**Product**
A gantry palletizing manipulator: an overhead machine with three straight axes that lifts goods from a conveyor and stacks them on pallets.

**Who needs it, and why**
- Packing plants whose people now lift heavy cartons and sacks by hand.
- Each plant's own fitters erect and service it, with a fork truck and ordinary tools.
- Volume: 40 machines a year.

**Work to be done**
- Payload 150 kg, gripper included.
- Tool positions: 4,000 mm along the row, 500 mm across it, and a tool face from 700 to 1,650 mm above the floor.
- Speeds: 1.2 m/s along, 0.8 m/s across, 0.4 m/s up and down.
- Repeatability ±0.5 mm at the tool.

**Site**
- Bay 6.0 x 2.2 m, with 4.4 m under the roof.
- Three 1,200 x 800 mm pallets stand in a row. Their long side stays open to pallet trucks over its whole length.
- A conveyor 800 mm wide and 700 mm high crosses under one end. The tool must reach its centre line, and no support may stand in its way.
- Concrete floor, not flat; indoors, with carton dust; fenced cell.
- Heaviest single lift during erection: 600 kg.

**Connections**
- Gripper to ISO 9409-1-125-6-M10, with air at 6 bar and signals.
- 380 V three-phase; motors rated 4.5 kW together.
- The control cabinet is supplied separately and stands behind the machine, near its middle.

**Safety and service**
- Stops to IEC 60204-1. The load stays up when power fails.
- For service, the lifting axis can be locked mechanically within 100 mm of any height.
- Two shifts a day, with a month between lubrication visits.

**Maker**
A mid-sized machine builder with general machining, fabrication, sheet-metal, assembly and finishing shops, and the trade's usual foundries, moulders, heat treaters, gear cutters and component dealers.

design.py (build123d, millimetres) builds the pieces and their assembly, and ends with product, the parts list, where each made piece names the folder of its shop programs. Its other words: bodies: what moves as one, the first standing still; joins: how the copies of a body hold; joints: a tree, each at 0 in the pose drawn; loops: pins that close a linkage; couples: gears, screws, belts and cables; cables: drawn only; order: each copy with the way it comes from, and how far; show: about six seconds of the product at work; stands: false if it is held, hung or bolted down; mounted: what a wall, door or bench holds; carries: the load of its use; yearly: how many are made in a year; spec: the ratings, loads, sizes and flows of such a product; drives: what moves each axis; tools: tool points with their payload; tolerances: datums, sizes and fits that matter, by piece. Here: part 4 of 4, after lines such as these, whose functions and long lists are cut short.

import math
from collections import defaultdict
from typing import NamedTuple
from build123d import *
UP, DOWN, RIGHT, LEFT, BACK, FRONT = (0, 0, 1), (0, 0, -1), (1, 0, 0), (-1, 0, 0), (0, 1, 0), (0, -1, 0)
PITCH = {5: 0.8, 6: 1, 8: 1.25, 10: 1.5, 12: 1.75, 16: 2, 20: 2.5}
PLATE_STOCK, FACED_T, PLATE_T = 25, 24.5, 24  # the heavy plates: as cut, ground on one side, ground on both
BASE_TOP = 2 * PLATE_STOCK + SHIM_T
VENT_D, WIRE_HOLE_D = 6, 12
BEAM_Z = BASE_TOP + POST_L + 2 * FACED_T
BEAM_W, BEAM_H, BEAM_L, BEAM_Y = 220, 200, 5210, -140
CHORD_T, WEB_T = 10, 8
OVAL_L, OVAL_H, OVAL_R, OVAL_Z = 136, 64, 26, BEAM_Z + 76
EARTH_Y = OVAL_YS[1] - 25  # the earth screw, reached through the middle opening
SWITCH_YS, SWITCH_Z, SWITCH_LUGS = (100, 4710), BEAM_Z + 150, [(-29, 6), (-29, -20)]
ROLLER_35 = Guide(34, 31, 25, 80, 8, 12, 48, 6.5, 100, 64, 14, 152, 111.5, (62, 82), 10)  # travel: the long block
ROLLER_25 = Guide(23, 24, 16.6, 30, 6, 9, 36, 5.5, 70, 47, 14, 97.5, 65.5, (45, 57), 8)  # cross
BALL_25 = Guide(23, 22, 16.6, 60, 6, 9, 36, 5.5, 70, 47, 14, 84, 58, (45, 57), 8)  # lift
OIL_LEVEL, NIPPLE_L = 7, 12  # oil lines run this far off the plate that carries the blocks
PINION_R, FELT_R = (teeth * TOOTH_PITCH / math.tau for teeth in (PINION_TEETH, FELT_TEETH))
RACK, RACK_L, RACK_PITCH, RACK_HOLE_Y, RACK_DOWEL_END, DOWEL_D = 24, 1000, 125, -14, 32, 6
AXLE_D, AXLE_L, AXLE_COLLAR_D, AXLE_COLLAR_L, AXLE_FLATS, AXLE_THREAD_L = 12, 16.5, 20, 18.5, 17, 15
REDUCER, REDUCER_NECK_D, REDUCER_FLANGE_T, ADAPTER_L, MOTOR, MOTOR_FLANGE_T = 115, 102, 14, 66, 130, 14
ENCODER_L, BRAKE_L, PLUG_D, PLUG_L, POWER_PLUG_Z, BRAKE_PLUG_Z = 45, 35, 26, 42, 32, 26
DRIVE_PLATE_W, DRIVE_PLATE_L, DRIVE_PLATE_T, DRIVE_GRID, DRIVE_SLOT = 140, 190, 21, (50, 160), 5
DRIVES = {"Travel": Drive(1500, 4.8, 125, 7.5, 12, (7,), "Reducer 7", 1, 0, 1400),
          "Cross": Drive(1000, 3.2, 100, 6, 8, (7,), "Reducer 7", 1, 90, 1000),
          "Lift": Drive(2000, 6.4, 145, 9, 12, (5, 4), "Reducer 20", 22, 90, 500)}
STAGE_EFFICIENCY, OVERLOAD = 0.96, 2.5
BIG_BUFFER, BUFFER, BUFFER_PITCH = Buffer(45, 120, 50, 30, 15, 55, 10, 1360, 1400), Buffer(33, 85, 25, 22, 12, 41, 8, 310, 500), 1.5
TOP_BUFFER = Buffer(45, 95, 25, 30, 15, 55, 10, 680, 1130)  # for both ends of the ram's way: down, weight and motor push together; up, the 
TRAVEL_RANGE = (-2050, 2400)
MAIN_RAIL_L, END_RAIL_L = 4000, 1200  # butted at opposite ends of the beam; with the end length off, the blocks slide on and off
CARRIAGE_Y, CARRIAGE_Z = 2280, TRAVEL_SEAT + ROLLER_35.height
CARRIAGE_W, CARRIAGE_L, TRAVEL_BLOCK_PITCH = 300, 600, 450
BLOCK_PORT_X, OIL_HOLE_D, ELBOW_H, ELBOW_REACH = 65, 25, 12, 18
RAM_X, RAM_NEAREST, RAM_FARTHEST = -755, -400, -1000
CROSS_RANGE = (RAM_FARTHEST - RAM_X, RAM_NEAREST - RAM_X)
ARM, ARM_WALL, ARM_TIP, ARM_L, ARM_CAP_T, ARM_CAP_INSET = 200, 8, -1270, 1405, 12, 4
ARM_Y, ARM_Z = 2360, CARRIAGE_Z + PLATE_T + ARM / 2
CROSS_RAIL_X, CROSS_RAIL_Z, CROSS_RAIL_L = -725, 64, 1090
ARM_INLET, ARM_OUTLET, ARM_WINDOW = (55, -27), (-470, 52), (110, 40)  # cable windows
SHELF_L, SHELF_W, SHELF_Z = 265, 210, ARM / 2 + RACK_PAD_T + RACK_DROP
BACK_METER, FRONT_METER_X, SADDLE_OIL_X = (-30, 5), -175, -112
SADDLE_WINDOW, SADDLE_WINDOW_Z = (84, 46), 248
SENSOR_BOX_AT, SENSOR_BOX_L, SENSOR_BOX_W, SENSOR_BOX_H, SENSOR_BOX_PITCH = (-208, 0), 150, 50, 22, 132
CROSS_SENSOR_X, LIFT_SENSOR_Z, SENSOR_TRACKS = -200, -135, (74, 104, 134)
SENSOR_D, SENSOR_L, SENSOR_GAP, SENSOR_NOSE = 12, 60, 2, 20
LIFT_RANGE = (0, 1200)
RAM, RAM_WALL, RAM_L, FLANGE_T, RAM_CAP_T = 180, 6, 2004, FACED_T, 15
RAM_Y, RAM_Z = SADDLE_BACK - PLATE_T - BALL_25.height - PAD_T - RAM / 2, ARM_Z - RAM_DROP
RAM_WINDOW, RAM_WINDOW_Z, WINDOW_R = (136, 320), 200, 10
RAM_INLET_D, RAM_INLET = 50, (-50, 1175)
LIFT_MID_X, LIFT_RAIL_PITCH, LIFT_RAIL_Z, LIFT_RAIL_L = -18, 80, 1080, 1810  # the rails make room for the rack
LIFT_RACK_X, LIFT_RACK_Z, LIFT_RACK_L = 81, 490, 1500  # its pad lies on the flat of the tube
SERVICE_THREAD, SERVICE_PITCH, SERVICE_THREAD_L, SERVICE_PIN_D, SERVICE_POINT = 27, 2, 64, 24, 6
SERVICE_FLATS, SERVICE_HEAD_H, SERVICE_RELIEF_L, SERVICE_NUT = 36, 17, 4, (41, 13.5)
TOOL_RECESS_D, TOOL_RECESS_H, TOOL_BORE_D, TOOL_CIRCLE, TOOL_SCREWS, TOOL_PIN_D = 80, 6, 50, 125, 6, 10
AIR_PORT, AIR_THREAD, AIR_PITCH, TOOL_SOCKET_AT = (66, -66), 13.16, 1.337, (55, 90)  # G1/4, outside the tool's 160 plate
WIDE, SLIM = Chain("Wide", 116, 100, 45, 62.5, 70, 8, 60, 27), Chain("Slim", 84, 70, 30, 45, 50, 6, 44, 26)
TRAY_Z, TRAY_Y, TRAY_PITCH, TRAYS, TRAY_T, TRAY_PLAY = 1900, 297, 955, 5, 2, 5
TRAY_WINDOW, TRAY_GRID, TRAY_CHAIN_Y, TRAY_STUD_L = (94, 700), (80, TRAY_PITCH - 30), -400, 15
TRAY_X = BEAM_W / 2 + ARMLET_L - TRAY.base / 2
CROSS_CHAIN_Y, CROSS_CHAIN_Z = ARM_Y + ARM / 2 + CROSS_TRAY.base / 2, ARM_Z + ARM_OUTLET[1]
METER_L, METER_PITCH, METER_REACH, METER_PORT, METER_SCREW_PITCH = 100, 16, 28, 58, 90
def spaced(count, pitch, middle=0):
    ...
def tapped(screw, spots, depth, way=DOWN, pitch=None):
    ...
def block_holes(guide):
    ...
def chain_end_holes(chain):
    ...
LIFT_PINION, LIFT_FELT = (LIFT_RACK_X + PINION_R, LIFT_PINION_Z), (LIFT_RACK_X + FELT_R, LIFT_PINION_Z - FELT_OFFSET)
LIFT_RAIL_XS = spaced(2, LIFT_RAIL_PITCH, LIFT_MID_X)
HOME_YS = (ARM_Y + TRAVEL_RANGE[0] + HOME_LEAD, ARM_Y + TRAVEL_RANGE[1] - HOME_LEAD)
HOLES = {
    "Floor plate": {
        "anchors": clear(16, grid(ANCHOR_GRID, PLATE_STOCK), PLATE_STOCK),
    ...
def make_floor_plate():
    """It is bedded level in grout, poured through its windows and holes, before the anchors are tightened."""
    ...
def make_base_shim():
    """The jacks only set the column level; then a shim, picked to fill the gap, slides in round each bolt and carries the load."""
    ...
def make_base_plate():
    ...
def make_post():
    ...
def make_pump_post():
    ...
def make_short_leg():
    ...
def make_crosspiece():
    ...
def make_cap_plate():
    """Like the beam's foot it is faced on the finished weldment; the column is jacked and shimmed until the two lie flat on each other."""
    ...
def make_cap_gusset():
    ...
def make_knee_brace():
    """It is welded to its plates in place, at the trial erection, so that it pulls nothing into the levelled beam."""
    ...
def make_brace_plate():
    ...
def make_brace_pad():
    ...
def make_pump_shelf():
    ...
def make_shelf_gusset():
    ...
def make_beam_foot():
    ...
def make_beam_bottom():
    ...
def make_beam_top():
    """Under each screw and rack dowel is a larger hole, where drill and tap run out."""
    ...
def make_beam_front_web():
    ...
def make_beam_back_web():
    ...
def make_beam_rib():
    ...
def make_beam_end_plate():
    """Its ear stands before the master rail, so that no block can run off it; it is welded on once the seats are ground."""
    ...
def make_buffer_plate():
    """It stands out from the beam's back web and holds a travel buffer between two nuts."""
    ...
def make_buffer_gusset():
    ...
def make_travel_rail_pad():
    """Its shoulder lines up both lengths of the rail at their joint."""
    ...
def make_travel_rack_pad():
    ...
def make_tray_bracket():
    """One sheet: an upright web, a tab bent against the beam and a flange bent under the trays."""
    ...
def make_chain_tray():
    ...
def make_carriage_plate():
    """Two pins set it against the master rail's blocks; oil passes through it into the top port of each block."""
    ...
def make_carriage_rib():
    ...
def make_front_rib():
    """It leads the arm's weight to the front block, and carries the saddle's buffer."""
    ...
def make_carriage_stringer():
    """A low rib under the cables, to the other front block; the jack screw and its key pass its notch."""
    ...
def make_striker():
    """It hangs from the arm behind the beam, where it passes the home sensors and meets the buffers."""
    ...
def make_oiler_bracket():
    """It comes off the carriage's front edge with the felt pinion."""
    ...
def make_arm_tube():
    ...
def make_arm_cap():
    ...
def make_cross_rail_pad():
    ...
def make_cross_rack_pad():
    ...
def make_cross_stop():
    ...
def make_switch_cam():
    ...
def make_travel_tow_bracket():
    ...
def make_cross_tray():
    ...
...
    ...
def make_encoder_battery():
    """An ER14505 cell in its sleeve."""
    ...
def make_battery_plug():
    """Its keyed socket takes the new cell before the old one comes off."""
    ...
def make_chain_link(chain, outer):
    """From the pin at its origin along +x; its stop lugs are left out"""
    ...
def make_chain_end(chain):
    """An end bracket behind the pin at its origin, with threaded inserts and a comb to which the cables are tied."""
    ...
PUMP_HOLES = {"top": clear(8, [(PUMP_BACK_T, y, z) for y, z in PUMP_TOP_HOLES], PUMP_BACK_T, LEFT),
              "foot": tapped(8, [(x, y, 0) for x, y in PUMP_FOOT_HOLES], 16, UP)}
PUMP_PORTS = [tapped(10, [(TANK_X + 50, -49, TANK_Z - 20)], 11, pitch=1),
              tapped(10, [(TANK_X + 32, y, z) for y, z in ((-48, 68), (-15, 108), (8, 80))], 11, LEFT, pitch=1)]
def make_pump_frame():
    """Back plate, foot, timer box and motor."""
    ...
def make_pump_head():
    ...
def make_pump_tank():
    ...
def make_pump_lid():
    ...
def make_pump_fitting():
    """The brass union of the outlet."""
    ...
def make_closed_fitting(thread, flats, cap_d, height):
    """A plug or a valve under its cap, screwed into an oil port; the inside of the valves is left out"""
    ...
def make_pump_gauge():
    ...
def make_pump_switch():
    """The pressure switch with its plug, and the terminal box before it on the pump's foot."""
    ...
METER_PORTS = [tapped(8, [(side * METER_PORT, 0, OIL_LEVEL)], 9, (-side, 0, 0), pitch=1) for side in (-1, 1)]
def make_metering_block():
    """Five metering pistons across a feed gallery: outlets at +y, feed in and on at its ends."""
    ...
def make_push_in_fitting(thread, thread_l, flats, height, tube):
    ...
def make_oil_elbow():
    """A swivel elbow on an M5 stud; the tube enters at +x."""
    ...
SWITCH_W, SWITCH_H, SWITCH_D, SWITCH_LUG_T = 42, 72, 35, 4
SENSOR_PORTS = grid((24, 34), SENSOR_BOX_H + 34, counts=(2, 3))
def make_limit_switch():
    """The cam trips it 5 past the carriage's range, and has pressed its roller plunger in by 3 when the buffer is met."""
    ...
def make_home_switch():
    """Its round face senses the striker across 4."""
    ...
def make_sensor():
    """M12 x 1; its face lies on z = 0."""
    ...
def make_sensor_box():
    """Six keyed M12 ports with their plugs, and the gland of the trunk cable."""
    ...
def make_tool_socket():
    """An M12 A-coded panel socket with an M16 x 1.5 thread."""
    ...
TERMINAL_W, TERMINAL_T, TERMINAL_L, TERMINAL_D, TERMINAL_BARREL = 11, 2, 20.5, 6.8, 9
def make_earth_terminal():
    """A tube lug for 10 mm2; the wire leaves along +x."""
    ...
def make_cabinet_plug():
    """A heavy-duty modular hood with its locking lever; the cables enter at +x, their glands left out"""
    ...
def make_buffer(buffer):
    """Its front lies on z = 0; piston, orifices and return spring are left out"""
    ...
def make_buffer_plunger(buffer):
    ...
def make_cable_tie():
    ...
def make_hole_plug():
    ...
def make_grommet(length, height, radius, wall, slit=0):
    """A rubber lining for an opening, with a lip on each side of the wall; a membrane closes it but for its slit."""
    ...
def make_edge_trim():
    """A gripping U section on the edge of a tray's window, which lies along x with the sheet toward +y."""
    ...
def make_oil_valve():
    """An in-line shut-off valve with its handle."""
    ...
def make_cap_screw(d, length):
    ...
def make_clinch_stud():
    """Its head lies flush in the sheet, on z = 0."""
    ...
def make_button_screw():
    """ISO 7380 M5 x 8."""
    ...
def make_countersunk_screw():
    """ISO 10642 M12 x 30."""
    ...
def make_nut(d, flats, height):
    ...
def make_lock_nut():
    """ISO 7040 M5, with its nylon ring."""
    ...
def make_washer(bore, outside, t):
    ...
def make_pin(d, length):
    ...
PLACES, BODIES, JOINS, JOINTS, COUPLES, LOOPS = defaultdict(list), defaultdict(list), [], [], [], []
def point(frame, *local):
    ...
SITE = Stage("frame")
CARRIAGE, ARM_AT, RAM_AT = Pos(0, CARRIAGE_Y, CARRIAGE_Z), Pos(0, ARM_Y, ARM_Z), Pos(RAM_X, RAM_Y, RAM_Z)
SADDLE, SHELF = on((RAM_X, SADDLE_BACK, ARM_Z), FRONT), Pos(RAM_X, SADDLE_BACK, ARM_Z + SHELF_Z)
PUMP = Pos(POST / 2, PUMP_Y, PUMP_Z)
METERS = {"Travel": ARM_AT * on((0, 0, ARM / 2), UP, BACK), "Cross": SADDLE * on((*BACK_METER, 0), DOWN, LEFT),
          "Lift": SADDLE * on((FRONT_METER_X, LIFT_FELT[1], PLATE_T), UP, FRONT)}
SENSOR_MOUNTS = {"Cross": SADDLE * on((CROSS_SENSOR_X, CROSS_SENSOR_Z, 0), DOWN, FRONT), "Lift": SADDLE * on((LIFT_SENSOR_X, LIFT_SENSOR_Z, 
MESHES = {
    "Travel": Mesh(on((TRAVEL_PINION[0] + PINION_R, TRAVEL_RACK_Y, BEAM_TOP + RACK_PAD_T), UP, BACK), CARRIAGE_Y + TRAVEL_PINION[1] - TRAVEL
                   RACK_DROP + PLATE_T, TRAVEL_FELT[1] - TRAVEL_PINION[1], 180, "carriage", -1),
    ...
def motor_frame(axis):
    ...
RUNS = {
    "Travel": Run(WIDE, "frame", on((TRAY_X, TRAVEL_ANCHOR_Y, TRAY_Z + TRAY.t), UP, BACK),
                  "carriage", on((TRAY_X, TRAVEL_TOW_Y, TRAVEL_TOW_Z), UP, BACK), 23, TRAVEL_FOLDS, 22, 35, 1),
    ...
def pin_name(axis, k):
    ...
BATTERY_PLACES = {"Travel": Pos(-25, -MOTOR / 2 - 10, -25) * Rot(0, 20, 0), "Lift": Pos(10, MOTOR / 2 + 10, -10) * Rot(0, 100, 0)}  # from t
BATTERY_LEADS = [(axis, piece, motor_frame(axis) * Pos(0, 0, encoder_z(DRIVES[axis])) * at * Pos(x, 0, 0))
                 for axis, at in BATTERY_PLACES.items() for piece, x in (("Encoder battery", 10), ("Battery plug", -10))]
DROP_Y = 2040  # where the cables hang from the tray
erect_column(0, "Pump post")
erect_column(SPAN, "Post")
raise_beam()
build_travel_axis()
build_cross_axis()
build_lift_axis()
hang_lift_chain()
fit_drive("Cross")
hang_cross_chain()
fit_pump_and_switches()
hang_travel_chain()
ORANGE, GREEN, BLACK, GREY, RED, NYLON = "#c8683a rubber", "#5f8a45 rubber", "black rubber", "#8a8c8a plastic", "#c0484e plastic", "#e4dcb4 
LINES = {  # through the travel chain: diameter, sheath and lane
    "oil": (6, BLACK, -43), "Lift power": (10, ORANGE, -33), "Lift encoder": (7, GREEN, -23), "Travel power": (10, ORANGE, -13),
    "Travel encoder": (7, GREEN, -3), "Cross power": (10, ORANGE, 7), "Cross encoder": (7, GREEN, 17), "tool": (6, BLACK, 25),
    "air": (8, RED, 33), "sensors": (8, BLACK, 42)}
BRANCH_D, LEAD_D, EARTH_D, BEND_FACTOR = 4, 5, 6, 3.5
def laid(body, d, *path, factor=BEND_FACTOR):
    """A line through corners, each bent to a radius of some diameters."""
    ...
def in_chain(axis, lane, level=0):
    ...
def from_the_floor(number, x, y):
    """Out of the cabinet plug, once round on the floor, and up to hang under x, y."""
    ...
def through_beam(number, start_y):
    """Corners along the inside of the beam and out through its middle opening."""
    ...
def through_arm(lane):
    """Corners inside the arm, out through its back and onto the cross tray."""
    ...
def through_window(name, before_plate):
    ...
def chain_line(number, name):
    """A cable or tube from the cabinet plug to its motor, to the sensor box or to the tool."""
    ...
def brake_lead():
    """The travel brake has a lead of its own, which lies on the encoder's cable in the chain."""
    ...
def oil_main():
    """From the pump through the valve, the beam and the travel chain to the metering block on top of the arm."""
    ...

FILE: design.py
def oil_links():
    """On to the saddle's front metering block, and through the plate to the one behind."""
    d, _, lane = LINES["oil"]
    y, z, level = ARM_Y + ARM / 2 + 30, ARM_Z + ARM / 2 + OIL_LEVEL, PLATE_T + OIL_LEVEL
    onward = laid("carriage", d, (0, ARM_Y + METER_PORT, z), (0, y, z), (0, y, CROSS_CHAIN_Z), (0, ARM_Y - lane + 15, CROSS_CHAIN_Z), *through_arm(lane))
    onward += in_chain("Cross", lane) + laid("saddle", d, *through_window("oil", OIL_LEVEL), point(METERS["Lift"], -METER_PORT, 0, OIL_LEVEL))
    across = [(FRONT_METER_X, LIFT_FELT[1] - METER_PORT, level), (FRONT_METER_X, BACK_METER[1], level), (SADDLE_OIL_X, BACK_METER[1], level),
              (SADDLE_OIL_X, BACK_METER[1], -OIL_LEVEL), (BACK_METER[0] - METER_PORT, BACK_METER[1], -OIL_LEVEL)]
    return [onward, laid("saddle", d, *[point(SADDLE, *p) for p in across], factor=3)]


def felt_inlet(axis):
    return [point(MESHES[axis].axle, AXLE_FLATS / 2 + out, 0, OIL_LEVEL) for out in (36, 4)]


def carriage_branches():
    """Five from the metering block on the arm: down its walls, and over the carriage plate to the four elbows and the felt pinion."""
    def elbow(number):
        return [point(PLACES["Oil elbow"][number], ELBOW_REACH + out, 0, ELBOW_H) for out in (20, -10)]

    top, deck, front = ARM_Z + ARM / 2 + OIL_LEVEL, CARRIAGE_Z + PLATE_T + ELBOW_H, CARRIAGE_Y - CARRIAGE_L / 2
    drop = felt_inlet("Travel")[0]
    ways = [  # outlet by outlet: its lane, the wall it goes down, and its corners on the plate
        (-95, -1, [(-95, front + 40, deck), (20, front + 40, deck), *elbow(2)]),
        (-102, -1, [(-102, front + 30, deck), (drop.X, front + 30, deck), (drop.X, drop.Y, deck), *felt_inlet("Travel")]),
        (-109, -1, [(-109, front + 100, deck), (elbow(0)[0].X, front + 50, deck), *elbow(0)]),
        (elbow(1)[0].X, 1, elbow(1)),
        (-50, 1, [(-50, elbow(3)[0].Y, deck), elbow(3)[1]])]
    return [laid("carriage", BRANCH_D, (-METER_REACH, y, top), (x, y, top), *[(x, ARM_Y + side * (ARM / 2 + OIL_LEVEL), z) for z in (top, deck)], *way)
            for y, (x, side, way) in zip(spaced(5, METER_PITCH, ARM_Y), ways)]


def saddle_branches():
    """Five from each of its metering blocks: to four guide blocks and a felt pinion."""
    def nipple(axis, number):
        guide = ROLLER_25 if axis == "Cross" else BALL_25
        return [point(PLACES[f"{axis} block"][number], guide.length / 2 + NIPPLE_L + out, 0, guide.height - OIL_LEVEL) for out in (25, 0)]

    under_shelf, (near, far) = SHELF_Z - OIL_LEVEL - BACK_METER[1], (x - FRONT_METER_X for x in LIFT_RAIL_XS)
    ways = {  # corners in the block's own plane, outlet by outlet, and where each ends
        "Cross": [([(-32, 44), (-76, 44)], 0), ([(-16, 59)], 1), ([(0, 70), (-25, 100), (-25, under_shelf)], None), ([(16, 59)], 3), ([(32, 44), (100, 44), (100, -15), (69, -35)], 2)],
        "Lift": [([(-32, near)], 2), ([(-16, far)], 3), ([], None), ([(16, far)], 1), ([(32, near)], 0)]}
    return [laid("saddle", BRANCH_D, *[point(METERS[axis], *p, OIL_LEVEL) for p in [(x, METER_REACH), *way]], *(felt_inlet(axis) if block is None else nipple(axis, block)))
            for axis in ways for x, (way, block) in zip(spaced(5, METER_PITCH), ways[axis])]


def sensor_leads():
    box, leads = SADDLE * Pos(*SENSOR_BOX_AT, PLATE_T), []
    for (axis, mount), ports in zip(SENSOR_MOUNTS.items(), (SENSOR_PORTS[:3], SENSOR_PORTS[3:])):
        for k, (track, (x, y, z)) in enumerate(zip(SENSOR_TRACKS, ports)):
            tail = [point(mount, SENSOR_L - SENSOR_NOSE + out, 0, track) for out in (0, 24 + 6 * k)]
            above = point(box, x, y, track)
            under_plate = [(above.X, above.Y, tail[1].Z)] if axis == "Cross" else []
            leads.append(laid("saddle", BRANCH_D, *tail, *under_plate, above, point(box, x, y, z)))
    return leads


def frame_leads():
    """The pump's cable comes up the post, those of the travel switches in through the webs; all leave the beam at its middle."""
    hole = Vector(HOLES["Pump post"]["cable"].spots[0]) + (0, 0, BASE_TOP)
    starts = [[hole, (0, hole.Y, hole.Z), (-12, 0, BEAM_Z - 100), (-12, 0, BEAM_Z + 30)]]
    starts += [[(side * (BEAM_W / 2 + SWITCH_LUG_T), y, SWITCH_Z), (side * BEAM_W / 4, y, SWITCH_Z)] for side, ys in ((1, SWITCH_YS), (-1, HOME_YS)) for y in ys]
    leads = []
    for k, start in enumerate(starts):
        x, y = TRAY_X - 27 + 7 * k, DROP_Y - 16
        path = [*start, *through_beam(k, Vector(start[-1]).Y), (x, y, TRAY_Z - 45), (x, y, BEAM_Z - 60)]
        leads.append(from_the_floor(len(LINES) + k, x, y) + laid("frame", LEAD_D, *path[::-1]))
    return leads


def earth_lead():
    """From the cabinet's earth bar to the screw inside the beam."""
    x, y, inside = TRAY_X + 10, DROP_Y - 16, WEB_T - BEAM_W / 2 + TERMINAL_D / 2
    way_out = through_beam(6, EARTH_Y)[2:]
    path = [(inside, EARTH_Y + TERMINAL_L - 5, OVAL_Z), (inside, way_out[0][1], OVAL_Z), *way_out, (x, y, TRAY_Z - 45), (x, y, BEAM_Z - 60)]
    return from_the_floor(len(LINES) + 5, x, y) + laid("frame", EARTH_D, *path[::-1])


def battery_lead(axis, at):
    """From the gland on the encoder's cap, over its edge."""
    cap, edge = motor_frame(axis) * Pos(20, 0, encoder_z(DRIVES[axis]) + ENCODER_L + 9), math.copysign(MOTOR / 2 + 17, BATTERY_PLACES[axis].position.Y)
    return laid(MESHES[axis].body, BRANCH_D, point(cap, 0, math.copysign(PLUG_D / 2, edge) - 40, 0), point(cap, 0, edge, 0), point(at, 0, 0, 30), at.position)


def pump_leads():
    """From the pressure switch up to the timer, and in a loop to the terminal box."""
    paths = [[(44, -84, 102), (44, -108, 102), (25, -108, 175), (25, -80, 175)],
             [(58, -76, 65), (100, -76, 65), (118, -98, 58), (115, -98, 20), (82, -98, 20), (82, -94, 52), (60, -94, 52)]]
    return [laid("frame", BRANCH_D, *[point(PUMP, *p) for p in path]) for path in paths]


def cables():
    runs = [(d, sheath, chain_line(k, name)) for k, (name, (d, sheath, _)) in enumerate(LINES.items()) if name != "oil"]
    runs += [(LINES["oil"][0], BLACK, line) for line in [oil_main(), *oil_links()]]
    runs += [(BRANCH_D, NYLON, line) for line in carriage_branches() + saddle_branches()]
    runs += [(BRANCH_D, BLACK, line) for line in sensor_leads()] + [(BRANCH_D, GREY, line) for line in pump_leads()]
    runs += [(LEAD_D, BLACK, line) for line in [*frame_leads(), brake_lead()]] + [(EARTH_D, GREEN, earth_lead())]
    runs += [(BRANCH_D, RED, battery_lead(axis, at)) for axis, _, at in BATTERY_LEADS]
    return [{"d": d, "finish": sheath, "through": line} for d, sheath, line in runs]


def work_cycle(*stations):
    """Runs the slides from station to station, each counted in double links of its chain, and rolls the chains over with them."""
    steps = []
    for start, end in zip(stations, stations[1:]):
        legs = {axis: (a, b) for axis, a, b in zip(RUNS, start, end) if a != b}
        count = math.lcm(*[abs(b - a) for a, b in legs.values()])
        for k in range(count):
            move, seconds = {}, 0
            for axis, (a, b) in legs.items():
                run = RUNS[axis]
                before, after = (2 * run.chain.pitch * (a + (b - a) * n / count) for n in (k, k + 1))
                turn = math.floor(run.turn_at((before + after) / 2))
                giving = (turn + 2, turn + run.folds - 1, run.closing)  # these pins take up the rise and fall of the turn's polygon
                move[axis.lower()] = after
                move |= {pin_name(axis, pin): now - drawn for pin, (now, drawn) in enumerate(zip(run.bends(after), run.bends())) if pin not in giving}
                seconds = max(seconds, abs(after - before) / DRIVES[axis].speed)
            steps.append({"move": move, "seconds": round(seconds * (2 if k in (0, count - 1) else 1), 2), "steady": True})
    return steps


def copies(piece, shape):
    return [at * shape for at in PLACES[piece]]


if __name__ == "__main__":
    assembly = Compound(children=[
        *copies("Floor plate", make_floor_plate()),  # Floor plate
        *copies("Base plate", make_base_plate()),  # Base plate
        *copies("Base shim", make_base_shim()),  # Base shim
        *copies("Post", make_post()),  # Post
        *copies("Pump post", make_pump_post()),  # Pump post
        *copies("Short leg", make_short_leg()),  # Short leg
        *copies("Crosspiece", make_crosspiece()),  # Crosspiece
        *copies("Cap plate", make_cap_plate()),  # Cap plate
        *copies("Cap gusset", make_cap_gusset()),  # Cap gusset
        *copies("Brace pad", make_brace_pad()),  # Brace pad
        *copies("Knee brace", make_knee_brace()),  # Knee brace
        *copies("Brace plate", make_brace_plate()),  # Brace plate
        *copies("Pump shelf", make_pump_shelf()),  # Pump shelf
        *copies("Shelf gusset", make_shelf_gusset()),  # Shelf gusset
        *copies("Beam foot", make_beam_foot()),  # Beam foot
        *copies("Beam bottom", make_beam_bottom()),  # Beam bottom
        *copies("Beam top", make_beam_top()),  # Beam top
        *copies("Beam front web", make_beam_front_web()),  # Beam front web
        *copies("Beam back web", make_beam_back_web()),  # Beam back web
        *copies("Beam rib", make_beam_rib()),  # Beam rib
        *copies("Beam end plate", make_beam_end_plate()),  # Beam end plate
        *copies("Buffer plate", make_buffer_plate()),  # Buffer plate
        *copies("Buffer gusset", make_buffer_gusset()),  # Buffer gusset
        *copies("Travel rail pad", make_travel_rail_pad()),  # Travel rail pad
        *copies("Travel rack pad", make_travel_rack_pad()),  # Travel rack pad
        *copies("Tray bracket", make_tray_bracket()),  # Tray bracket
        *copies("Chain tray", make_chain_tray()),  # Chain tray
        *copies("Carriage plate", make_carriage_plate()),  # Carriage plate
        *copies("Carriage rib", make_carriage_rib()),  # Carriage rib
        *copies("Front rib", make_front_rib()),  # Front rib
        *copies("Carriage stringer", make_carriage_stringer()),  # Carriage stringer
        *copies("Striker", make_striker()),  # Striker
        *copies("Oiler bracket", make_oiler_bracket()),  # Oiler bracket
        *copies("Arm tube", make_arm_tube()),  # Arm tube
        *copies("Arm cap", make_arm_cap()),  # Arm cap
        *copies("Cross rail pad", make_cross_rail_pad()),  # Cross rail pad
        *copies("Cross rack pad", make_cross_rack_pad()),  # Cross rack pad
        *copies("Cross stop", make_cross_stop()),  # Cross stop
        *copies("Switch cam", make_switch_cam()),  # Switch cam
        *copies("Travel tow bracket", make_travel_tow_bracket()),  # Travel tow bracket
        *copies("Cross tray", make_cross_tray()),  # Cross tray
        *copies("Saddle plate", make_saddle_plate()),  # Saddle plate
        *copies("Saddle shelf", make_saddle_shelf()),  # Saddle shelf
        *copies("Service bolt", make_service_bolt()),  # Service bolt
        *copies("Cross tow bracket", make_cross_tow_bracket()),  # Cross tow bracket
        *copies("Sensor bracket", make_sensor_bracket()),  # Sensor bracket
        *copies("Sensor flag", make_sensor_flag()),  # Sensor flag
        *copies("Pinion guard", make_pinion_guard()),  # Pinion guard
        *copies("Drive plate", make_drive_plate()),  # Drive plate
        *copies("Jack lug", make_jack_lug()),  # Jack lug
        *copies("Pinion washer", make_pinion_washer()),  # Pinion washer
        *copies("Oiler axle", make_oiler_axle()),  # Oiler axle
        *copies("Ram tube", make_ram_tube()),  # Ram tube
        *copies("Ram cap", make_ram_cap()),  # Ram cap
        *copies("Tool flange", make_tool_flange()),  # Tool flange
        *copies("Lift rail pad", make_lift_rail_pad()),  # Lift rail pad
        *copies("Lift rack pad", make_lift_rack_pad()),  # Lift rack pad
        *copies("Top stop", make_top_stop()),  # Top stop
        *copies("Low stop", make_low_stop()),  # Low stop
        *copies("Stop pad", make_stop_pad()),  # Stop pad
        *copies("Lift tow plate", make_lift_tow_plate()),  # Lift tow plate
        *copies("Travel rail", make_rail(ROLLER_35, MAIN_RAIL_L)),  # Travel rail
        *copies("Travel block", make_block(ROLLER_35, top_port=True)),  # Travel block
        *copies("Cross rail", make_rail(ROLLER_25, CROSS_RAIL_L)),  # Cross rail
        *copies("Cross block", make_block(ROLLER_25)),  # Cross block
        *copies("Lift rail", make_rail(BALL_25, LIFT_RAIL_L)),  # Lift rail
        *copies("Lift block", make_block(BALL_25)),  # Lift block
        *copies("Travel end rail", make_rail(ROLLER_35, END_RAIL_L)),  # Travel end rail
        *copies("Rack", make_rack(RACK_L)),  # Rack
        *copies("Short rack", make_rack(LIFT_RACK_L - RACK_L)),  # Short rack
        *copies("Pinion", make_pinion()),  # Pinion
        *copies("Felt pinion", make_felt_pinion()),  # Felt pinion
        *copies("Parallel key", make_key()),  # Parallel key
        *copies("Reducer 7 housing", make_reducer_housing(DRIVES["Travel"])),  # Reducer 7 housing
        *copies("Reducer 7 adapter", make_reducer_adapter()),  # Reducer 7 adapter
        *copies("Reducer 7 bearing", make_bearing(*OUTPUT_BEARING)),  # Reducer 7 bearing
        *copies("Reducer 7 shaft", make_reducer_shaft(DRIVES["Travel"])),  # Reducer 7 shaft
        *copies("Reducer 7 sun", make_reducer_sun(DRIVES["Travel"])),  # Reducer 7 sun
        *copies("Reducer 20 housing", make_reducer_housing(DRIVES["Lift"])),  # Reducer 20 housing
        *copies("Reducer 20 adapter", make_reducer_adapter()),  # Reducer 20 adapter
        *copies("Reducer 20 bearing", make_bearing(*OUTPUT_BEARING)),  # Reducer 20 bearing
        *copies("Reducer 20 shaft", make_reducer_shaft(DRIVES["Lift"])),  # Reducer 20 shaft
        *copies("Reducer 20 sun", make_reducer_sun(DRIVES["Lift"])),  # Reducer 20 sun
        *copies("Reducer 20 carrier", make_reducer_carrier(DRIVES["Lift"])),  # Reducer 20 carrier
        *copies("Travel motor case", make_motor_case(DRIVES["Travel"])),  # Travel motor case
        *copies("Travel motor stator", make_motor_stator(DRIVES["Travel"])),  # Travel motor stator
        *copies("Travel motor rotor", make_motor_rotor(DRIVES["Travel"])),  # Travel motor rotor
        *copies("Travel motor bearing", make_bearing(*MOTOR_BEARING)),  # Travel motor bearing
        *copies("Travel motor encoder", make_motor_encoder()),  # Travel motor encoder
        *copies("Travel motor brake", make_motor_brake(own_plug=True)),  # Travel motor brake
        *copies("Cross motor case", make_motor_case(DRIVES["Cross"])),  # Cross motor case
        *copies("Cross motor stator", make_motor_stator(DRIVES["Cross"])),  # Cross motor stator
        *copies("Cross motor rotor", make_motor_rotor(DRIVES["Cross"])),  # Cross motor rotor
        *copies("Cross motor bearing", make_bearing(*MOTOR_BEARING)),  # Cross motor bearing
        *copies("Cross motor encoder", make_motor_encoder()),  # Cross motor encoder
        *copies("Cross motor brake", make_motor_brake()),  # Cross motor brake
        *copies("Lift motor case", make_motor_case(DRIVES["Lift"])),  # Lift motor case
        *copies("Lift motor stator", make_motor_stator(DRIVES["Lift"])),  # Lift motor stator
        *copies("Lift motor rotor", make_motor_rotor(DRIVES["Lift"])),  # Lift motor rotor
        *copies("Lift motor bearing", make_bearing(*MOTOR_BEARING)),  # Lift motor bearing
        *copies("Lift motor encoder", make_motor_encoder()),  # Lift motor encoder
        *copies("Lift motor brake", make_motor_brake()),  # Lift motor brake
        *copies("Encoder battery", make_encoder_battery()),  # Encoder battery
        *copies("Battery plug", make_battery_plug()),  # Battery plug
        *copies("Wide chain inner link", make_chain_link(WIDE, outer=False)),  # Wide chain inner link
        *copies("Wide chain outer link", make_chain_link(WIDE, outer=True)),  # Wide chain outer link
        *copies("Wide chain end", make_chain_end(WIDE)),  # Wide chain end
        *copies("Slim chain inner link", make_chain_link(SLIM, outer=False)),  # Slim chain inner link
        *copies("Slim chain outer link", make_chain_link(SLIM, outer=True)),  # Slim chain outer link
        *copies("Slim chain end", make_chain_end(SLIM)),  # Slim chain end
        *copies("Pump frame", make_pump_frame()),  # Pump frame
        *copies("Pump head", make_pump_head()),  # Pump head
        *copies("Pump tank", make_pump_tank()),  # Pump tank
        *copies("Pump lid", make_pump_lid()),  # Pump lid
        *copies("Pump gauge", make_pump_gauge()),  # Pump gauge
        *copies("Pump switch", make_pump_switch()),  # Pump switch
        *copies("Pump fitting", make_pump_fitting()),  # Pump fitting
        *copies("Filler nipple", make_closed_fitting(10, 14, 13, 20)),  # Filler nipple
        *copies("Relief valve", make_closed_fitting(10, 17, 15, 28)),  # Relief valve
        *copies("Bleed screw", make_closed_fitting(10, 14, 9, 18)),  # Bleed screw
        *copies("Metering block", make_metering_block()),  # Metering block
        *copies("Oil fitting", make_push_in_fitting(5, 4, 8, 16, BRANCH_D)),  # Oil fitting
        *copies("Oil elbow", make_oil_elbow()),  # Oil elbow
        *copies("Oil plug", make_closed_fitting(8, 11, 10, 7)),  # Oil plug
        *copies("Air fitting", make_push_in_fitting(AIR_THREAD, 7, 16, 21, 8)),  # Air fitting
        *copies("Oil valve", make_oil_valve()),  # Oil valve
        *copies("Limit switch", make_limit_switch()),  # Limit switch
        *copies("Home sensor", make_home_switch()),  # Home sensor
        *copies("Proximity sensor", make_sensor()),  # Proximity sensor
        *copies("Sensor nut", make_nut(SENSOR_D, 18, 6)),  # Sensor nut
        *copies("Sensor box", make_sensor_box()),  # Sensor box
        *copies("Tool socket", make_tool_socket()),  # Tool socket
        *copies("Cabinet plug", make_cabinet_plug()),  # Cabinet plug
        *copies("Earth terminal", make_earth_terminal()),  # Earth terminal
        *copies("Buffer", make_buffer(BIG_BUFFER)),  # Buffer
        *copies("Buffer plunger", make_buffer_plunger(BIG_BUFFER)),  # Buffer plunger
        *copies("Cross buffer", make_buffer(BUFFER)),  # Cross buffer
        *copies("Cross buffer plunger", make_buffer_plunger(BUFFER)),  # Cross buffer plunger
        *copies("Lift buffer", make_buffer(TOP_BUFFER)),  # Lift buffer
        *copies("Lift buffer plunger", make_buffer_plunger(TOP_BUFFER)),  # Lift buffer plunger
        *copies("Top buffer", make_buffer(TOP_BUFFER)),  # Top buffer
        *copies("Top buffer plunger", make_buffer_plunger(TOP_BUFFER)),  # Top buffer plunger
        *copies("Buffer nut M45", make_nut(BIG_BUFFER.thread, BIG_BUFFER.nut_flats, BIG_BUFFER.nut_h)),  # Buffer nut M45
        *copies("Buffer nut M33", make_nut(BUFFER.thread, BUFFER.nut_flats, BUFFER.nut_h)),  # Buffer nut M33
        *copies("Cable tie", make_cable_tie()),  # Cable tie
        *copies("Edge trim", make_edge_trim()),  # Edge trim
        *copies("Oil grommet", make_grommet(OIL_HOLE_D, OIL_HOLE_D, OIL_HOLE_D / 2, PLATE_T)),  # Oil grommet
        *copies("Small grommet", make_grommet(WIRE_HOLE_D, WIRE_HOLE_D, WIRE_HOLE_D / 2, ARM_WALL)),  # Small grommet
        *copies("Hole plug", make_hole_plug()),  # Hole plug
        *copies("Beam grommet", make_grommet(OVAL_L, OVAL_H, OVAL_R, WEB_T, slit=9)),  # Beam grommet
        *copies("Arm grommet", make_grommet(*ARM_WINDOW, WINDOW_R, ARM_WALL)),  # Arm grommet
        *copies("Saddle grommet", make_grommet(*SADDLE_WINDOW, WINDOW_R, PLATE_T)),  # Saddle grommet
        *copies("Ram grommet", make_grommet(RAM_INLET_D, RAM_INLET_D, RAM_INLET_D / 2, RAM_WALL)),  # Ram grommet
        *copies("Cap screw M5x10, thread lock", make_cap_screw(5, 10)),  # Cap screw M5x10, thread lock
        *copies("Cap screw M6x10, thread lock", make_cap_screw(6, 10)),  # Cap screw M6x10, thread lock
        *copies("Cap screw M6x12, thread lock", make_cap_screw(6, 12)),  # Cap screw M6x12, thread lock
        *copies("Cap screw M6x16, thread lock", make_cap_screw(6, 16)),  # Cap screw M6x16, thread lock
        *copies("Cap screw M6x25", make_cap_screw(6, 25)),  # Cap screw M6x25
        *copies("Cap screw M6x40", make_cap_screw(6, 40)),  # Cap screw M6x40
        *copies("Cap screw M8x16, thread lock", make_cap_screw(8, 16)),  # Cap screw M8x16, thread lock
        *copies("Cap screw M8x20, thread lock", make_cap_screw(8, 20)),  # Cap screw M8x20, thread lock
        *copies("Cap screw M8x25", make_cap_screw(8, 25)),  # Cap screw M8x25
        *copies("Cap screw M8x30", make_cap_screw(8, 30)),  # Cap screw M8x30
        *copies("Cap screw M10x25", make_cap_screw(10, 25)),  # Cap screw M10x25
        *copies("Cap screw M12x35", make_cap_screw(12, 35)),  # Cap screw M12x35
        *copies("Cap screw M16x45", make_cap_screw(16, 45)),  # Cap screw M16x45
        *copies("Cap screw M20x50", make_cap_screw(20, 50)),  # Cap screw M20x50
        *copies("Cap screw M8x25, thread lock", make_cap_screw(8, 25)),  # Cap screw M8x25, thread lock
        *copies("Cap screw M8x35, thread lock", make_cap_screw(8, 35)),  # Cap screw M8x35, thread lock
        *copies("Cap screw M10x30, thread lock", make_cap_screw(10, 30)),  # Cap screw M10x30, thread lock
        *copies("Cap screw M10x40, thread lock", make_cap_screw(10, 40)),  # Cap screw M10x40, thread lock
        *copies("Cap screw M12x40, thread lock", make_cap_screw(12, 40)),  # Cap screw M12x40, thread lock
        *copies("Earth screw", make_cap_screw(6, 10)),  # Earth screw
        *copies("Levelling screw", make_cap_screw(16, 70)),  # Levelling screw
        *copies("Jack screw", make_cap_screw(8, 40)),  # Jack screw
        *copies("Button screw M5x8, thread lock", make_button_screw()),  # Button screw M5x8, thread lock
        *copies("Pinion screw, thread lock", make_countersunk_screw()),  # Pinion screw, thread lock
        *copies("Anchor stud", make_pin(16, 60)),  # Anchor stud
        *copies("Tray stud", make_clinch_stud()),  # Tray stud
        *copies("Service nut", make_nut(SERVICE_THREAD, *SERVICE_NUT)),  # Service nut
        *copies("Nut M16", make_nut(16, 24, 14.8)),  # Nut M16

        *copies("Nut M8", make_nut(8, 13, 6.8)),  # Nut M8
        *copies("Lock nut M5", make_lock_nut()),  # Lock nut M5
        *copies("Spring washer M6", make_washer(6.1, 11.8, 1.6)),  # Spring washer M6
        *copies("Washer M20", make_washer(21, 37, 3)),  # Washer M20
        *copies("Washer M16", make_washer(17, 30, 3)),  # Washer M16
        *copies("Washer M10", make_washer(10.5, 20, 2)),  # Washer M10
        *copies("Large washer M5", make_washer(5.3, 15, 1)),  # Large washer M5
        *copies("Dowel 12x40", make_pin(12, 40)),  # Dowel 12x40
        *copies("Dowel 6x32", make_pin(6, 32)),  # Dowel 6x32
        *copies("Dowel 6x16", make_pin(6, 16)),  # Dowel 6x16
    ])


WHITE, YELLOW, BLACKENED, SEAT = "#e6e6e1 paint", "#d99c1a paint", "blackened steel", "#55565a paint"
RACK_SET = "helical rack set, module 2, quality 6: hardened racks 24 x 24, pinion of 30 teeth, felt oiling pinion"
PUMP_UNIT = "automatic oil pump with timer, gauge, unloading valve and pressure switch, 0.8 l, 2 MPa, 24 V 40 W"


def threads(*patterns):
    return [{"male": False, "d": h.d, "pitch": h.pitch, "from": spot, "to": Vector(spot) + Vector(h.way) * h.depth} for h in patterns if h.pitch for spot in h.spots]


def stud(d, pitch, length):
    return [{"male": True, "d": d, "pitch": pitch, "from": [0, 0, 0], "to": [0, 0, -length]}]


def made(finish, *names, material="mild steel S235"):
    return {name: {"folder": name.lower().replace(" ", "_"), "material": material, "finish": finish} for name in names}


def bought(name, material, finish, grams, *thread_lists):
    return {"bought": name, "material": material, "finish": finish, "grams": round(grams), **({"threads": sum(thread_lists, [])} if thread_lists else {})}


def guide_pieces(axis, kind, guide, lengths, kilonewtons, grams_a_mm, block_grams):
    name = f"profile rail and carriage {kind}, {' + '.join(map(str, lengths))} long, {kilonewtons[0]} kN dynamic, {kilonewtons[1]} kN static"
    return {**{f"{axis} {rail}": bought(name, "bearing steel", "ground steel", grams_a_mm * length) for rail, length in zip(("rail", "end rail"), lengths)},
            f"{axis} block": bought(name, "bearing steel", "ground steel", block_grams, threads(block_holes(guide)))}


def reducer_pieces(drive):
    stages, kind = len(drive.stages), drive.reducer
    name = f"planetary reducer, frame 115, {math.prod(drive.stages)}:1, 300 N m, {3 + 2 * stages} arcmin, output on two taper roller bearings 32009"
    return {f"{kind} housing": bought(name, "alloy steel", "nickel", 1900 + 700 * stages),
            f"{kind} adapter": bought(name, "aluminium", "#1c2230 paint", 1500, threads(ADAPTER_HOLES)),
            f"{kind} bearing": bought(name, "bearing steel", "ground steel", 340),
            f"{kind} shaft": bought(name, "alloy steel", "ground steel", 1700, threads(SHAFT_END_HOLE)),
            f"{kind} sun": bought(name, "alloy steel", "ground steel", 450, threads(CLAMP_HOLES["thread"])),
            **({f"{kind} carrier": bought(name, "alloy steel", "ground steel", 640)} if stages > 1 else {})}


def motor_pieces(axis, drive):
    name = (f"AC servo motor, 130 flange, 400 V, {drive.watts} W, {drive.torque} N m, 3000 rpm, IP65, 17-bit multi-turn absolute encoder, "
            f"24 V spring brake {drive.brake} N m")
    grams = 1000 * drive.kilos - 760
    return {f"{axis} motor case": bought(name, "aluminium", "#22262e paint", 0.32 * grams),
            f"{axis} motor stator": bought(name, "electrical steel", "copper", 0.43 * grams),
            f"{axis} motor rotor": bought(name, "steel", "ground steel", 0.25 * grams),
            f"{axis} motor bearing": bought(name, "bearing steel", "ground steel", 130),
            f"{axis} motor encoder": bought(name, "aluminium", "#16181c paint", 500),
            f"{axis} motor brake": bought(name, "steel", "#22262e paint", 1500)}


def buffer_pieces(piece, buffer):
    name = f"hydraulic safety shock absorber M{buffer.thread} x {BUFFER_PITCH}, {buffer.stroke} stroke, {buffer.joules} J, with dead stop"
    return {piece: bought(name, "steel", BLACKENED, 0.85 * buffer.grams, stud(buffer.thread, BUFFER_PITCH, buffer.body)),
            f"{piece} plunger": bought(name, "steel", "chrome", 0.15 * buffer.grams)}


def thin_nut(d, pitch, flats, height, grams):
    return bought(f"thin lock nut M{d} x {pitch}, {flats} across flats, {height} high", "steel", BLACKENED, grams, threads(tapped(d, [(0, 0, 0)], height, UP, pitch)))


def chain_pieces(chain):
    name, grams = f"cable drag chain, {chain.inner} wide inside, pitch {chain.pitch}, with end brackets", chain.pitch * chain.height / 32
    return {f"{chain.name} chain inner link": bought(name, "PA6-GF30", "black plastic", grams),
            f"{chain.name} chain outer link": bought(name, "PA6-GF30", "black plastic", grams),
            f"{chain.name} chain end": bought(name, "PA6-GF30", "black plastic", 1.3 * grams, threads(chain_end_holes(chain)))}


def drive_entry(axis, drive):
    force = round(drive.torque * math.prod(drive.stages) * STAGE_EFFICIENCY ** len(drive.stages) / PINION_R * 1000, -1)
    return {"joint": axis.lower(), "by": [f"{axis} motor stator-1", f"{axis} motor rotor-1"], "rated": force, "peak": OVERLOAD * force, "speed": drive.speed, "brake": True}


PIECES = {
    **made(WHITE, "Floor plate", "Base plate", "Post", "Pump post", "Short leg", "Crosspiece", "Cap plate", "Cap gusset", "Brace pad", "Knee brace",
           "Brace plate", "Pump shelf", "Shelf gusset", "Beam foot", "Beam bottom", "Beam top", "Beam front web", "Beam back web", "Beam rib",
           "Beam end plate", "Buffer plate", "Buffer gusset", "Tray bracket", "Chain tray"),
    **made(YELLOW, "Carriage plate", "Carriage rib", "Front rib", "Carriage stringer", "Striker", "Oiler bracket", "Arm tube", "Arm cap",
           "Cross rail pad", "Cross rack pad", "Cross stop", "Travel tow bracket",
           "Cross tray", "Saddle plate", "Saddle shelf", "Sensor bracket", "Pinion guard", "Jack lug", "Ram tube",
           "Ram cap", "Tool flange", "Lift rail pad", "Lift rack pad", "Low stop", "Stop pad", "Lift tow plate"),
    **made(SEAT, "Travel rail pad", "Travel rack pad"),
    **made("black paint", "Top stop", material="structural steel S355"),  # its nose carries the top buffer
    **made("black paint", "Cross tow bracket"),
    **made(BLACKENED, "Drive plate", "Switch cam", "Sensor flag", "Base shim"),
    **made(BLACKENED, "Service bolt", material="alloy steel 42CrMo4"),
    **made(BLACKENED, "Pinion washer", "Oiler axle", material="free-cutting steel 11SMnPb30"),
    **guide_pieces("Travel", "35, rollers, long flanged", ROLLER_35, [MAIN_RAIL_L, END_RAIL_L], (74.5, 175), 6.8, 2300),
    **guide_pieces("Cross", "25, rollers, flanged", ROLLER_25, [CROSS_RAIL_L], (29.2, 72.7), 3.4, 800),
    **guide_pieces("Lift", "25, balls, flanged", BALL_25, [LIFT_RAIL_L], (26.5, 36.5), 3.21, 590),
    "Rack": bought(RACK_SET, "steel C45", BLACKENED, 4100),
    "Short rack": bought(RACK_SET, "steel C45", BLACKENED, 2050),
    "Pinion": bought(RACK_SET, "case-hardening steel 16MnCr5", "ground steel", 820),
    "Felt pinion": bought(RACK_SET, "felt", "#d8cfb0 felt", 6),
    "Parallel key": bought("parallel key DIN6885 A 10 x 8 x 50, steel C45", "steel C45", "bright steel", 30),
    **reducer_pieces(DRIVES["Travel"]), **reducer_pieces(DRIVES["Lift"]),
    **{name: piece for axis, drive in DRIVES.items() for name, piece in motor_pieces(axis, drive).items()},
    "Encoder battery": bought("encoder back-up battery pack with leads, 3.6 V", "PVC", "white plastic", 20),
    "Battery plug": bought("two-pole wire-to-wire socket, 50 V 3 A", "PA6", "white plastic", 9),
    **chain_pieces(WIDE), **chain_pieces(SLIM),
    "Pump frame": bought(PUMP_UNIT, "aluminium", "black paint", 3000, threads(PUMP_HOLES["foot"])),
    "Pump head": bought(PUMP_UNIT, "aluminium", "#77777c paint", 1500, threads(*PUMP_PORTS)),
    "Pump tank": bought(PUMP_UNIT, "PA6", "#cfd0d4 plastic", 120),
    "Pump lid": bought(PUMP_UNIT, "PA6", "#4a4c5e plastic", 100),
    "Pump gauge": bought(PUMP_UNIT, "stainless steel", "stainless steel", 120),
    "Pump switch": bought(PUMP_UNIT, "PA6", "#c4c2ac plastic", 90),
    "Pump fitting": bought("brass compression union M10 x 1, 6 mm tube", "brass", "brass", 30, stud(10, 1, 8)),
    "Filler nipple": bought("filler nipple M10 x 1 with check valve and cap", "brass", "brass", 25, stud(10, 1, 7)),
    "Relief valve": bought("screw-in relief valve M10 x 1, 2.5 MPa, returns to the tank", "brass", "brass", 40, stud(10, 1, 7)),
    "Bleed screw": bought("bleed screw M10 x 1 with cone seat", "brass", "brass", 18, stud(10, 1, 7)),
    "Metering block": bought("oil metering block, five outlets of 0.1 ml, with brass unions", "zinc", "zinc", 260, threads(*METER_PORTS)),
    "Oil plug": bought("hexagon blanking plug M8 x 1 with cone seat", "brass", "brass", 8, stud(8, 1, 7)),
    "Oil elbow": bought("miniature push-in swivel elbow M5, 4 mm tube, 25 bar", "brass", "nickel", 7, stud(5, PITCH[5], 4)),
    "Oil fitting": bought("miniature push-in fitting M5, 4 mm tube, straight, 25 bar", "brass", "nickel", 4, stud(5, PITCH[5], 4)),
    "Air fitting": bought("push-in pneumatic fitting G1/4, 8 mm tube, straight, 10 bar", "brass", "nickel", 23, stud(AIR_THREAD, AIR_PITCH, 7)),
    "Oil valve": bought("in-line shut-off valve, 6 mm tube, 25 bar", "PBT-GF30", "black plastic", 30),
    "Limit switch": bought("roller plunger limit switch, IP67, 24 V 3 A", "zinc", "#2a2e38 paint", 220),
    "Home sensor": bought("inductive block sensor, 15 mm, PNP, 24 V 0.2 A", "PBT-GF30", "#2a2e38 plastic", 130),
    "Proximity sensor": bought("inductive sensor M12 x 1, 4 mm, PNP, 24 V 0.2 A", "brass", "nickel", 30, stud(SENSOR_D, 1, 12 - SENSOR_L)),
    "Sensor nut": {"bought": "ISO4035 M12x1"},
    "Sensor box": bought("sensor distribution box, six M12 ports with plugs, IP67, 24 V 4 A", "PBT-GF30", "dark grey plastic", 330),
    "Tool socket": bought("screw-in sensor socket M12, A-coded, 8 poles, for an M16 x 1.5 hole, 30 V 2 A", "brass", "nickel", 21, stud(16, 1.5, 12)),
    "Cabinet plug": bought("heavy-duty modular plug, power 400 V 25 A, signal and air inserts", "aluminium", "#d5d6d8 paint", 900),
    "Earth terminal": bought("bare ring terminal 10 mm2, M6", "copper, tinned", "tin", 4),
    **buffer_pieces("Buffer", BIG_BUFFER), **buffer_pieces("Cross buffer", BUFFER), **buffer_pieces("Lift buffer", TOP_BUFFER), **buffer_pieces("Top buffer", TOP_BUFFER),
    "Buffer nut M45": thin_nut(BIG_BUFFER.thread, BUFFER_PITCH, BIG_BUFFER.nut_flats, BIG_BUFFER.nut_h, 80),
    "Buffer nut M33": thin_nut(BUFFER.thread, BUFFER_PITCH, BUFFER.nut_flats, BUFFER.nut_h, 37),
    "Service nut": thin_nut(SERVICE_THREAD, SERVICE_PITCH, *SERVICE_NUT, 92),
    "Cable tie": bought("cable tie 200 x 5", "PA6", "white plastic", 2),
    "Hole plug": bought("ribbed hole plug 64 mm, flat head 72", "LDPE", "#2c2c2e plastic", 15),
    "Beam grommet": bought("oval membrane grommet 136 x 64", "rubber NBR", "black rubber", 35),
    "Arm grommet": bought("open grommet 110 x 40, wall 8", "rubber NBR", "black rubber", 14),
    "Saddle grommet": bought(f"open grommet 84 x 46, wall {PLATE_T}", "rubber NBR", "black rubber", 23),
    "Ram grommet": bought("open grommet 50, wall 6", "rubber NBR", "black rubber", 7),
    "Oil grommet": bought(f"open grommet 25, wall {PLATE_T}", "rubber NBR", "black rubber", 7),
    "Small grommet": bought("open grommet 12, wall 8", "rubber NBR", "black rubber", 2),
    "Edge trim": bought("self-gripping edge trim with steel clip core, for 2 mm sheet, 76 long", "rubber EPDM", "black rubber", 6),
    **{name: {"bought": "ISO4762 " + name.split()[2].rstrip(","), "finish": BLACKENED} for name in PLACES if name.startswith("Cap screw")},
    "Levelling screw": {"bought": "ISO4762 M16x70", "finish": BLACKENED},
    "Jack screw": {"bought": "ISO4762 M8x40", "finish": BLACKENED},
    "Tray stud": {"bought": f"STUD M5x{TRAY_STUD_L}"},
    "Lock nut M5": {"bought": "ISO7040 M5"},
    "Earth screw": {"bought": "ISO4762 M6x10", "finish": "zinc steel"},
    "Button screw M5x8, thread lock": {"bought": "ISO7380 M5x8"},
    "Pinion screw, thread lock": {"bought": "ISO10642 M12x30", "finish": BLACKENED},
    "Anchor stud": bought("bonded anchor rod M16 x 190, drawn from the floor up", "steel", BLACKENED, 95, stud(16, PITCH[16], -60)),  # its length in the concrete is left out
    "Nut M16": {"bought": "ISO4032 M16", "finish": BLACKENED},
    "Nut M8": {"bought": "ISO4032 M8", "finish": BLACKENED},
    "Spring washer M6": bought("spring lock washer M6, DIN 127 B, 6.1 x 11.8 x 1.6", "zinc steel", "zinc steel", 1),
    "Washer M20": {"bought": "ISO7089 M20", "finish": BLACKENED},
    "Washer M16": {"bought": "ISO7089 M16"},
    "Washer M10": {"bought": "ISO7089 M10"},
    "Large washer M5": bought("large or penny washer ISO7093 M5, 15 x 1, zinc steel", "zinc steel", "zinc steel", 1),
    **{f"Dowel {size}": {"bought": f"ISO2338 {size}"} for size in ("12x40", "6x32", "6x16")},
}
for holder in ("Base plate", "Carriage plate", "Oiler bracket", "Saddle plate", "Saddle shelf"):
    PIECES[holder]["threads"] = threads(*HOLES[holder].values())
PIECES["Oiler axle"]["threads"] = stud(10, PITCH[10], AXLE_THREAD_L) + threads(*HOLES["Oiler axle"].values())
PIECES["Service bolt"]["threads"] = [{**stud(SERVICE_THREAD, SERVICE_PITCH, SERVICE_THREAD_L)[0], "from": [0, 0, -SERVICE_RELIEF_L]}]
PAYLOAD_KG = 150

product = {
    "name": "Truss gantry palletizing robot",
    "yearly": 40,
    "pieces": PIECES,
    "bodies": BODIES,
    "joins": JOINS,
    "joints": [
        {"name": "travel", "type": "slide", "on": "frame", "moves": "carriage", "at": CARRIAGE.position, "axis": BACK, "range": TRAVEL_RANGE},
        {"name": "cross", "type": "slide", "on": "carriage", "moves": "saddle", "at": SADDLE.position, "axis": RIGHT, "range": CROSS_RANGE},
        {"name": "lift", "type": "slide", "on": "saddle", "moves": "ram", "at": [RAM_X, RAM_Y + RAM / 2, ARM_Z], "axis": UP, "range": LIFT_RANGE},
        *JOINTS],
    "couples": COUPLES,
    # The ranges are the controller's. A braking distance before each end a home sensor checks place and speed, and stops the axis if either is wrong.
    # 5 past the end the limit switch trips, 10 past it the buffer is met; rails, racks and chains reach over the buffer's whole stroke
    "drives": [drive_entry(axis, drive) for axis, drive in DRIVES.items()],
    "tools": [{"on": "Tool flange-1", "at": RAM_AT.position, "payload_kg": PAYLOAD_KG}],
    "loops": LOOPS,  # the closing pin of each drag chain
    # All supplies come from the control cabinet (380 V three-phase, 7 kVA) through the cabinet plug, each behind its breaker or fuse:
    #   earth: 10 mm2 to the beam's own screw, and on through the bare seats to the columns; carriage and saddle by their motors' earth cores
    #   travel drive, 400 V, 4.5 A, 11 A peak: "Travel power", 4 x 1.5 mm2 with the earth core; its encoder input, 5 V 0.2 A: "Travel encoder";
    #     its 24 V 0.8 A brake output: the brake lead, 2 x 0.75 mm2
    #   cross drive, 400 V, 3 A, 8 A peak: "Cross power", 4 x 1.5 mm2 and a pair from its 24 V 0.8 A brake output; its encoder input: "Cross encoder"
    #   lift drive, 400 V, 6 A, 15 A peak: "Lift power", 4 x 1.5 mm2 and a pair from its 24 V 0.8 A brake output; its encoder input: "Lift encoder"
    #     the back-up cell of the cross encoder is in the cabinet
    #   24 V 10 A supply and the controller's inputs: six sensors of cross and lift by "sensors" and the sensor box, 0.2 A;
    #     two travel limit switches and two home sensors by a lead each; the pump, 1.7 A, and its pressure switch by one lead;
    #     the gripper's valves and sensors, 2 A, by "tool" and the tool socket
    #   air, 6 bar: "air" to the G1/4 port of the tool flange
    # It works in a fenced cell, which is the guard of its slides and open racks.
    # The stop buttons and gate switches of the cell act on the cabinet's two-channel safety relay, for a category 1 stop to IEC 60204-1: the drives
    # ramp down at peak force (travel 230, cross 120), after 0.4 s all three spring brakes close, and only 0.2 s later is the torque cut, so that
    # the ram is never let go. If the mains fail, the brakes close at once and stop the slides in about the same distance.
    # The gate stays locked until all axes stand.
    "cables": cables(),
    "order": SITE.steps,
    "show": work_cycle((0, 0, 0), (0, 0, 7), (-12, 2, 7), (-12, 2, 3), (-12, 2, 6), (0, 0, 6), (0, 0, 0)),
    "carries": [{"on": ["Tool flange-1"], "newtons": round(PAYLOAD_KG * 9.81)}],
    "stands": False,
    "mounted": [name for name in BODIES["frame"] if name.startswith(("Floor plate", "Anchor stud"))],
    "tolerances": {
        "Drive plate": {"general": "ISO 2768-mK", "datums": [[0, DRIVE_GRID[1] / 2, DRIVE_PLATE_T]], "features": [{"at": [0, 0, DRIVE_PLATE_T / 2], "size": "H7"}]},
        "Tool flange": {"general": "ISO 2768-mK", "datums": [[0, TOOL_CIRCLE / 2, 0]],
                        "features": [{"at": [0, 0, TOOL_RECESS_H / 2], "size": "H7"}, {"at": [-TOOL_CIRCLE / 2, 0, FLANGE_T / 2], "size": "H7", "position": 0.05}]},
        "together": [["Cap plate", "Beam foot"], ["Saddle plate", "Saddle shelf"]]},  # once they are screwed up; the bought racks too are reamed with their pads, once aligned
    "spec": {"grams": 1_390_000, "volts": 380, "watts": 4500,  # the three motors at their rating
             "flows": [{"of": "air", "bar": 6, "in": point(RAM_AT, *AIR_PORT, FLANGE_T + 15), "out": point(RAM_AT, *AIR_PORT, 3), "bore": 5}]},
}
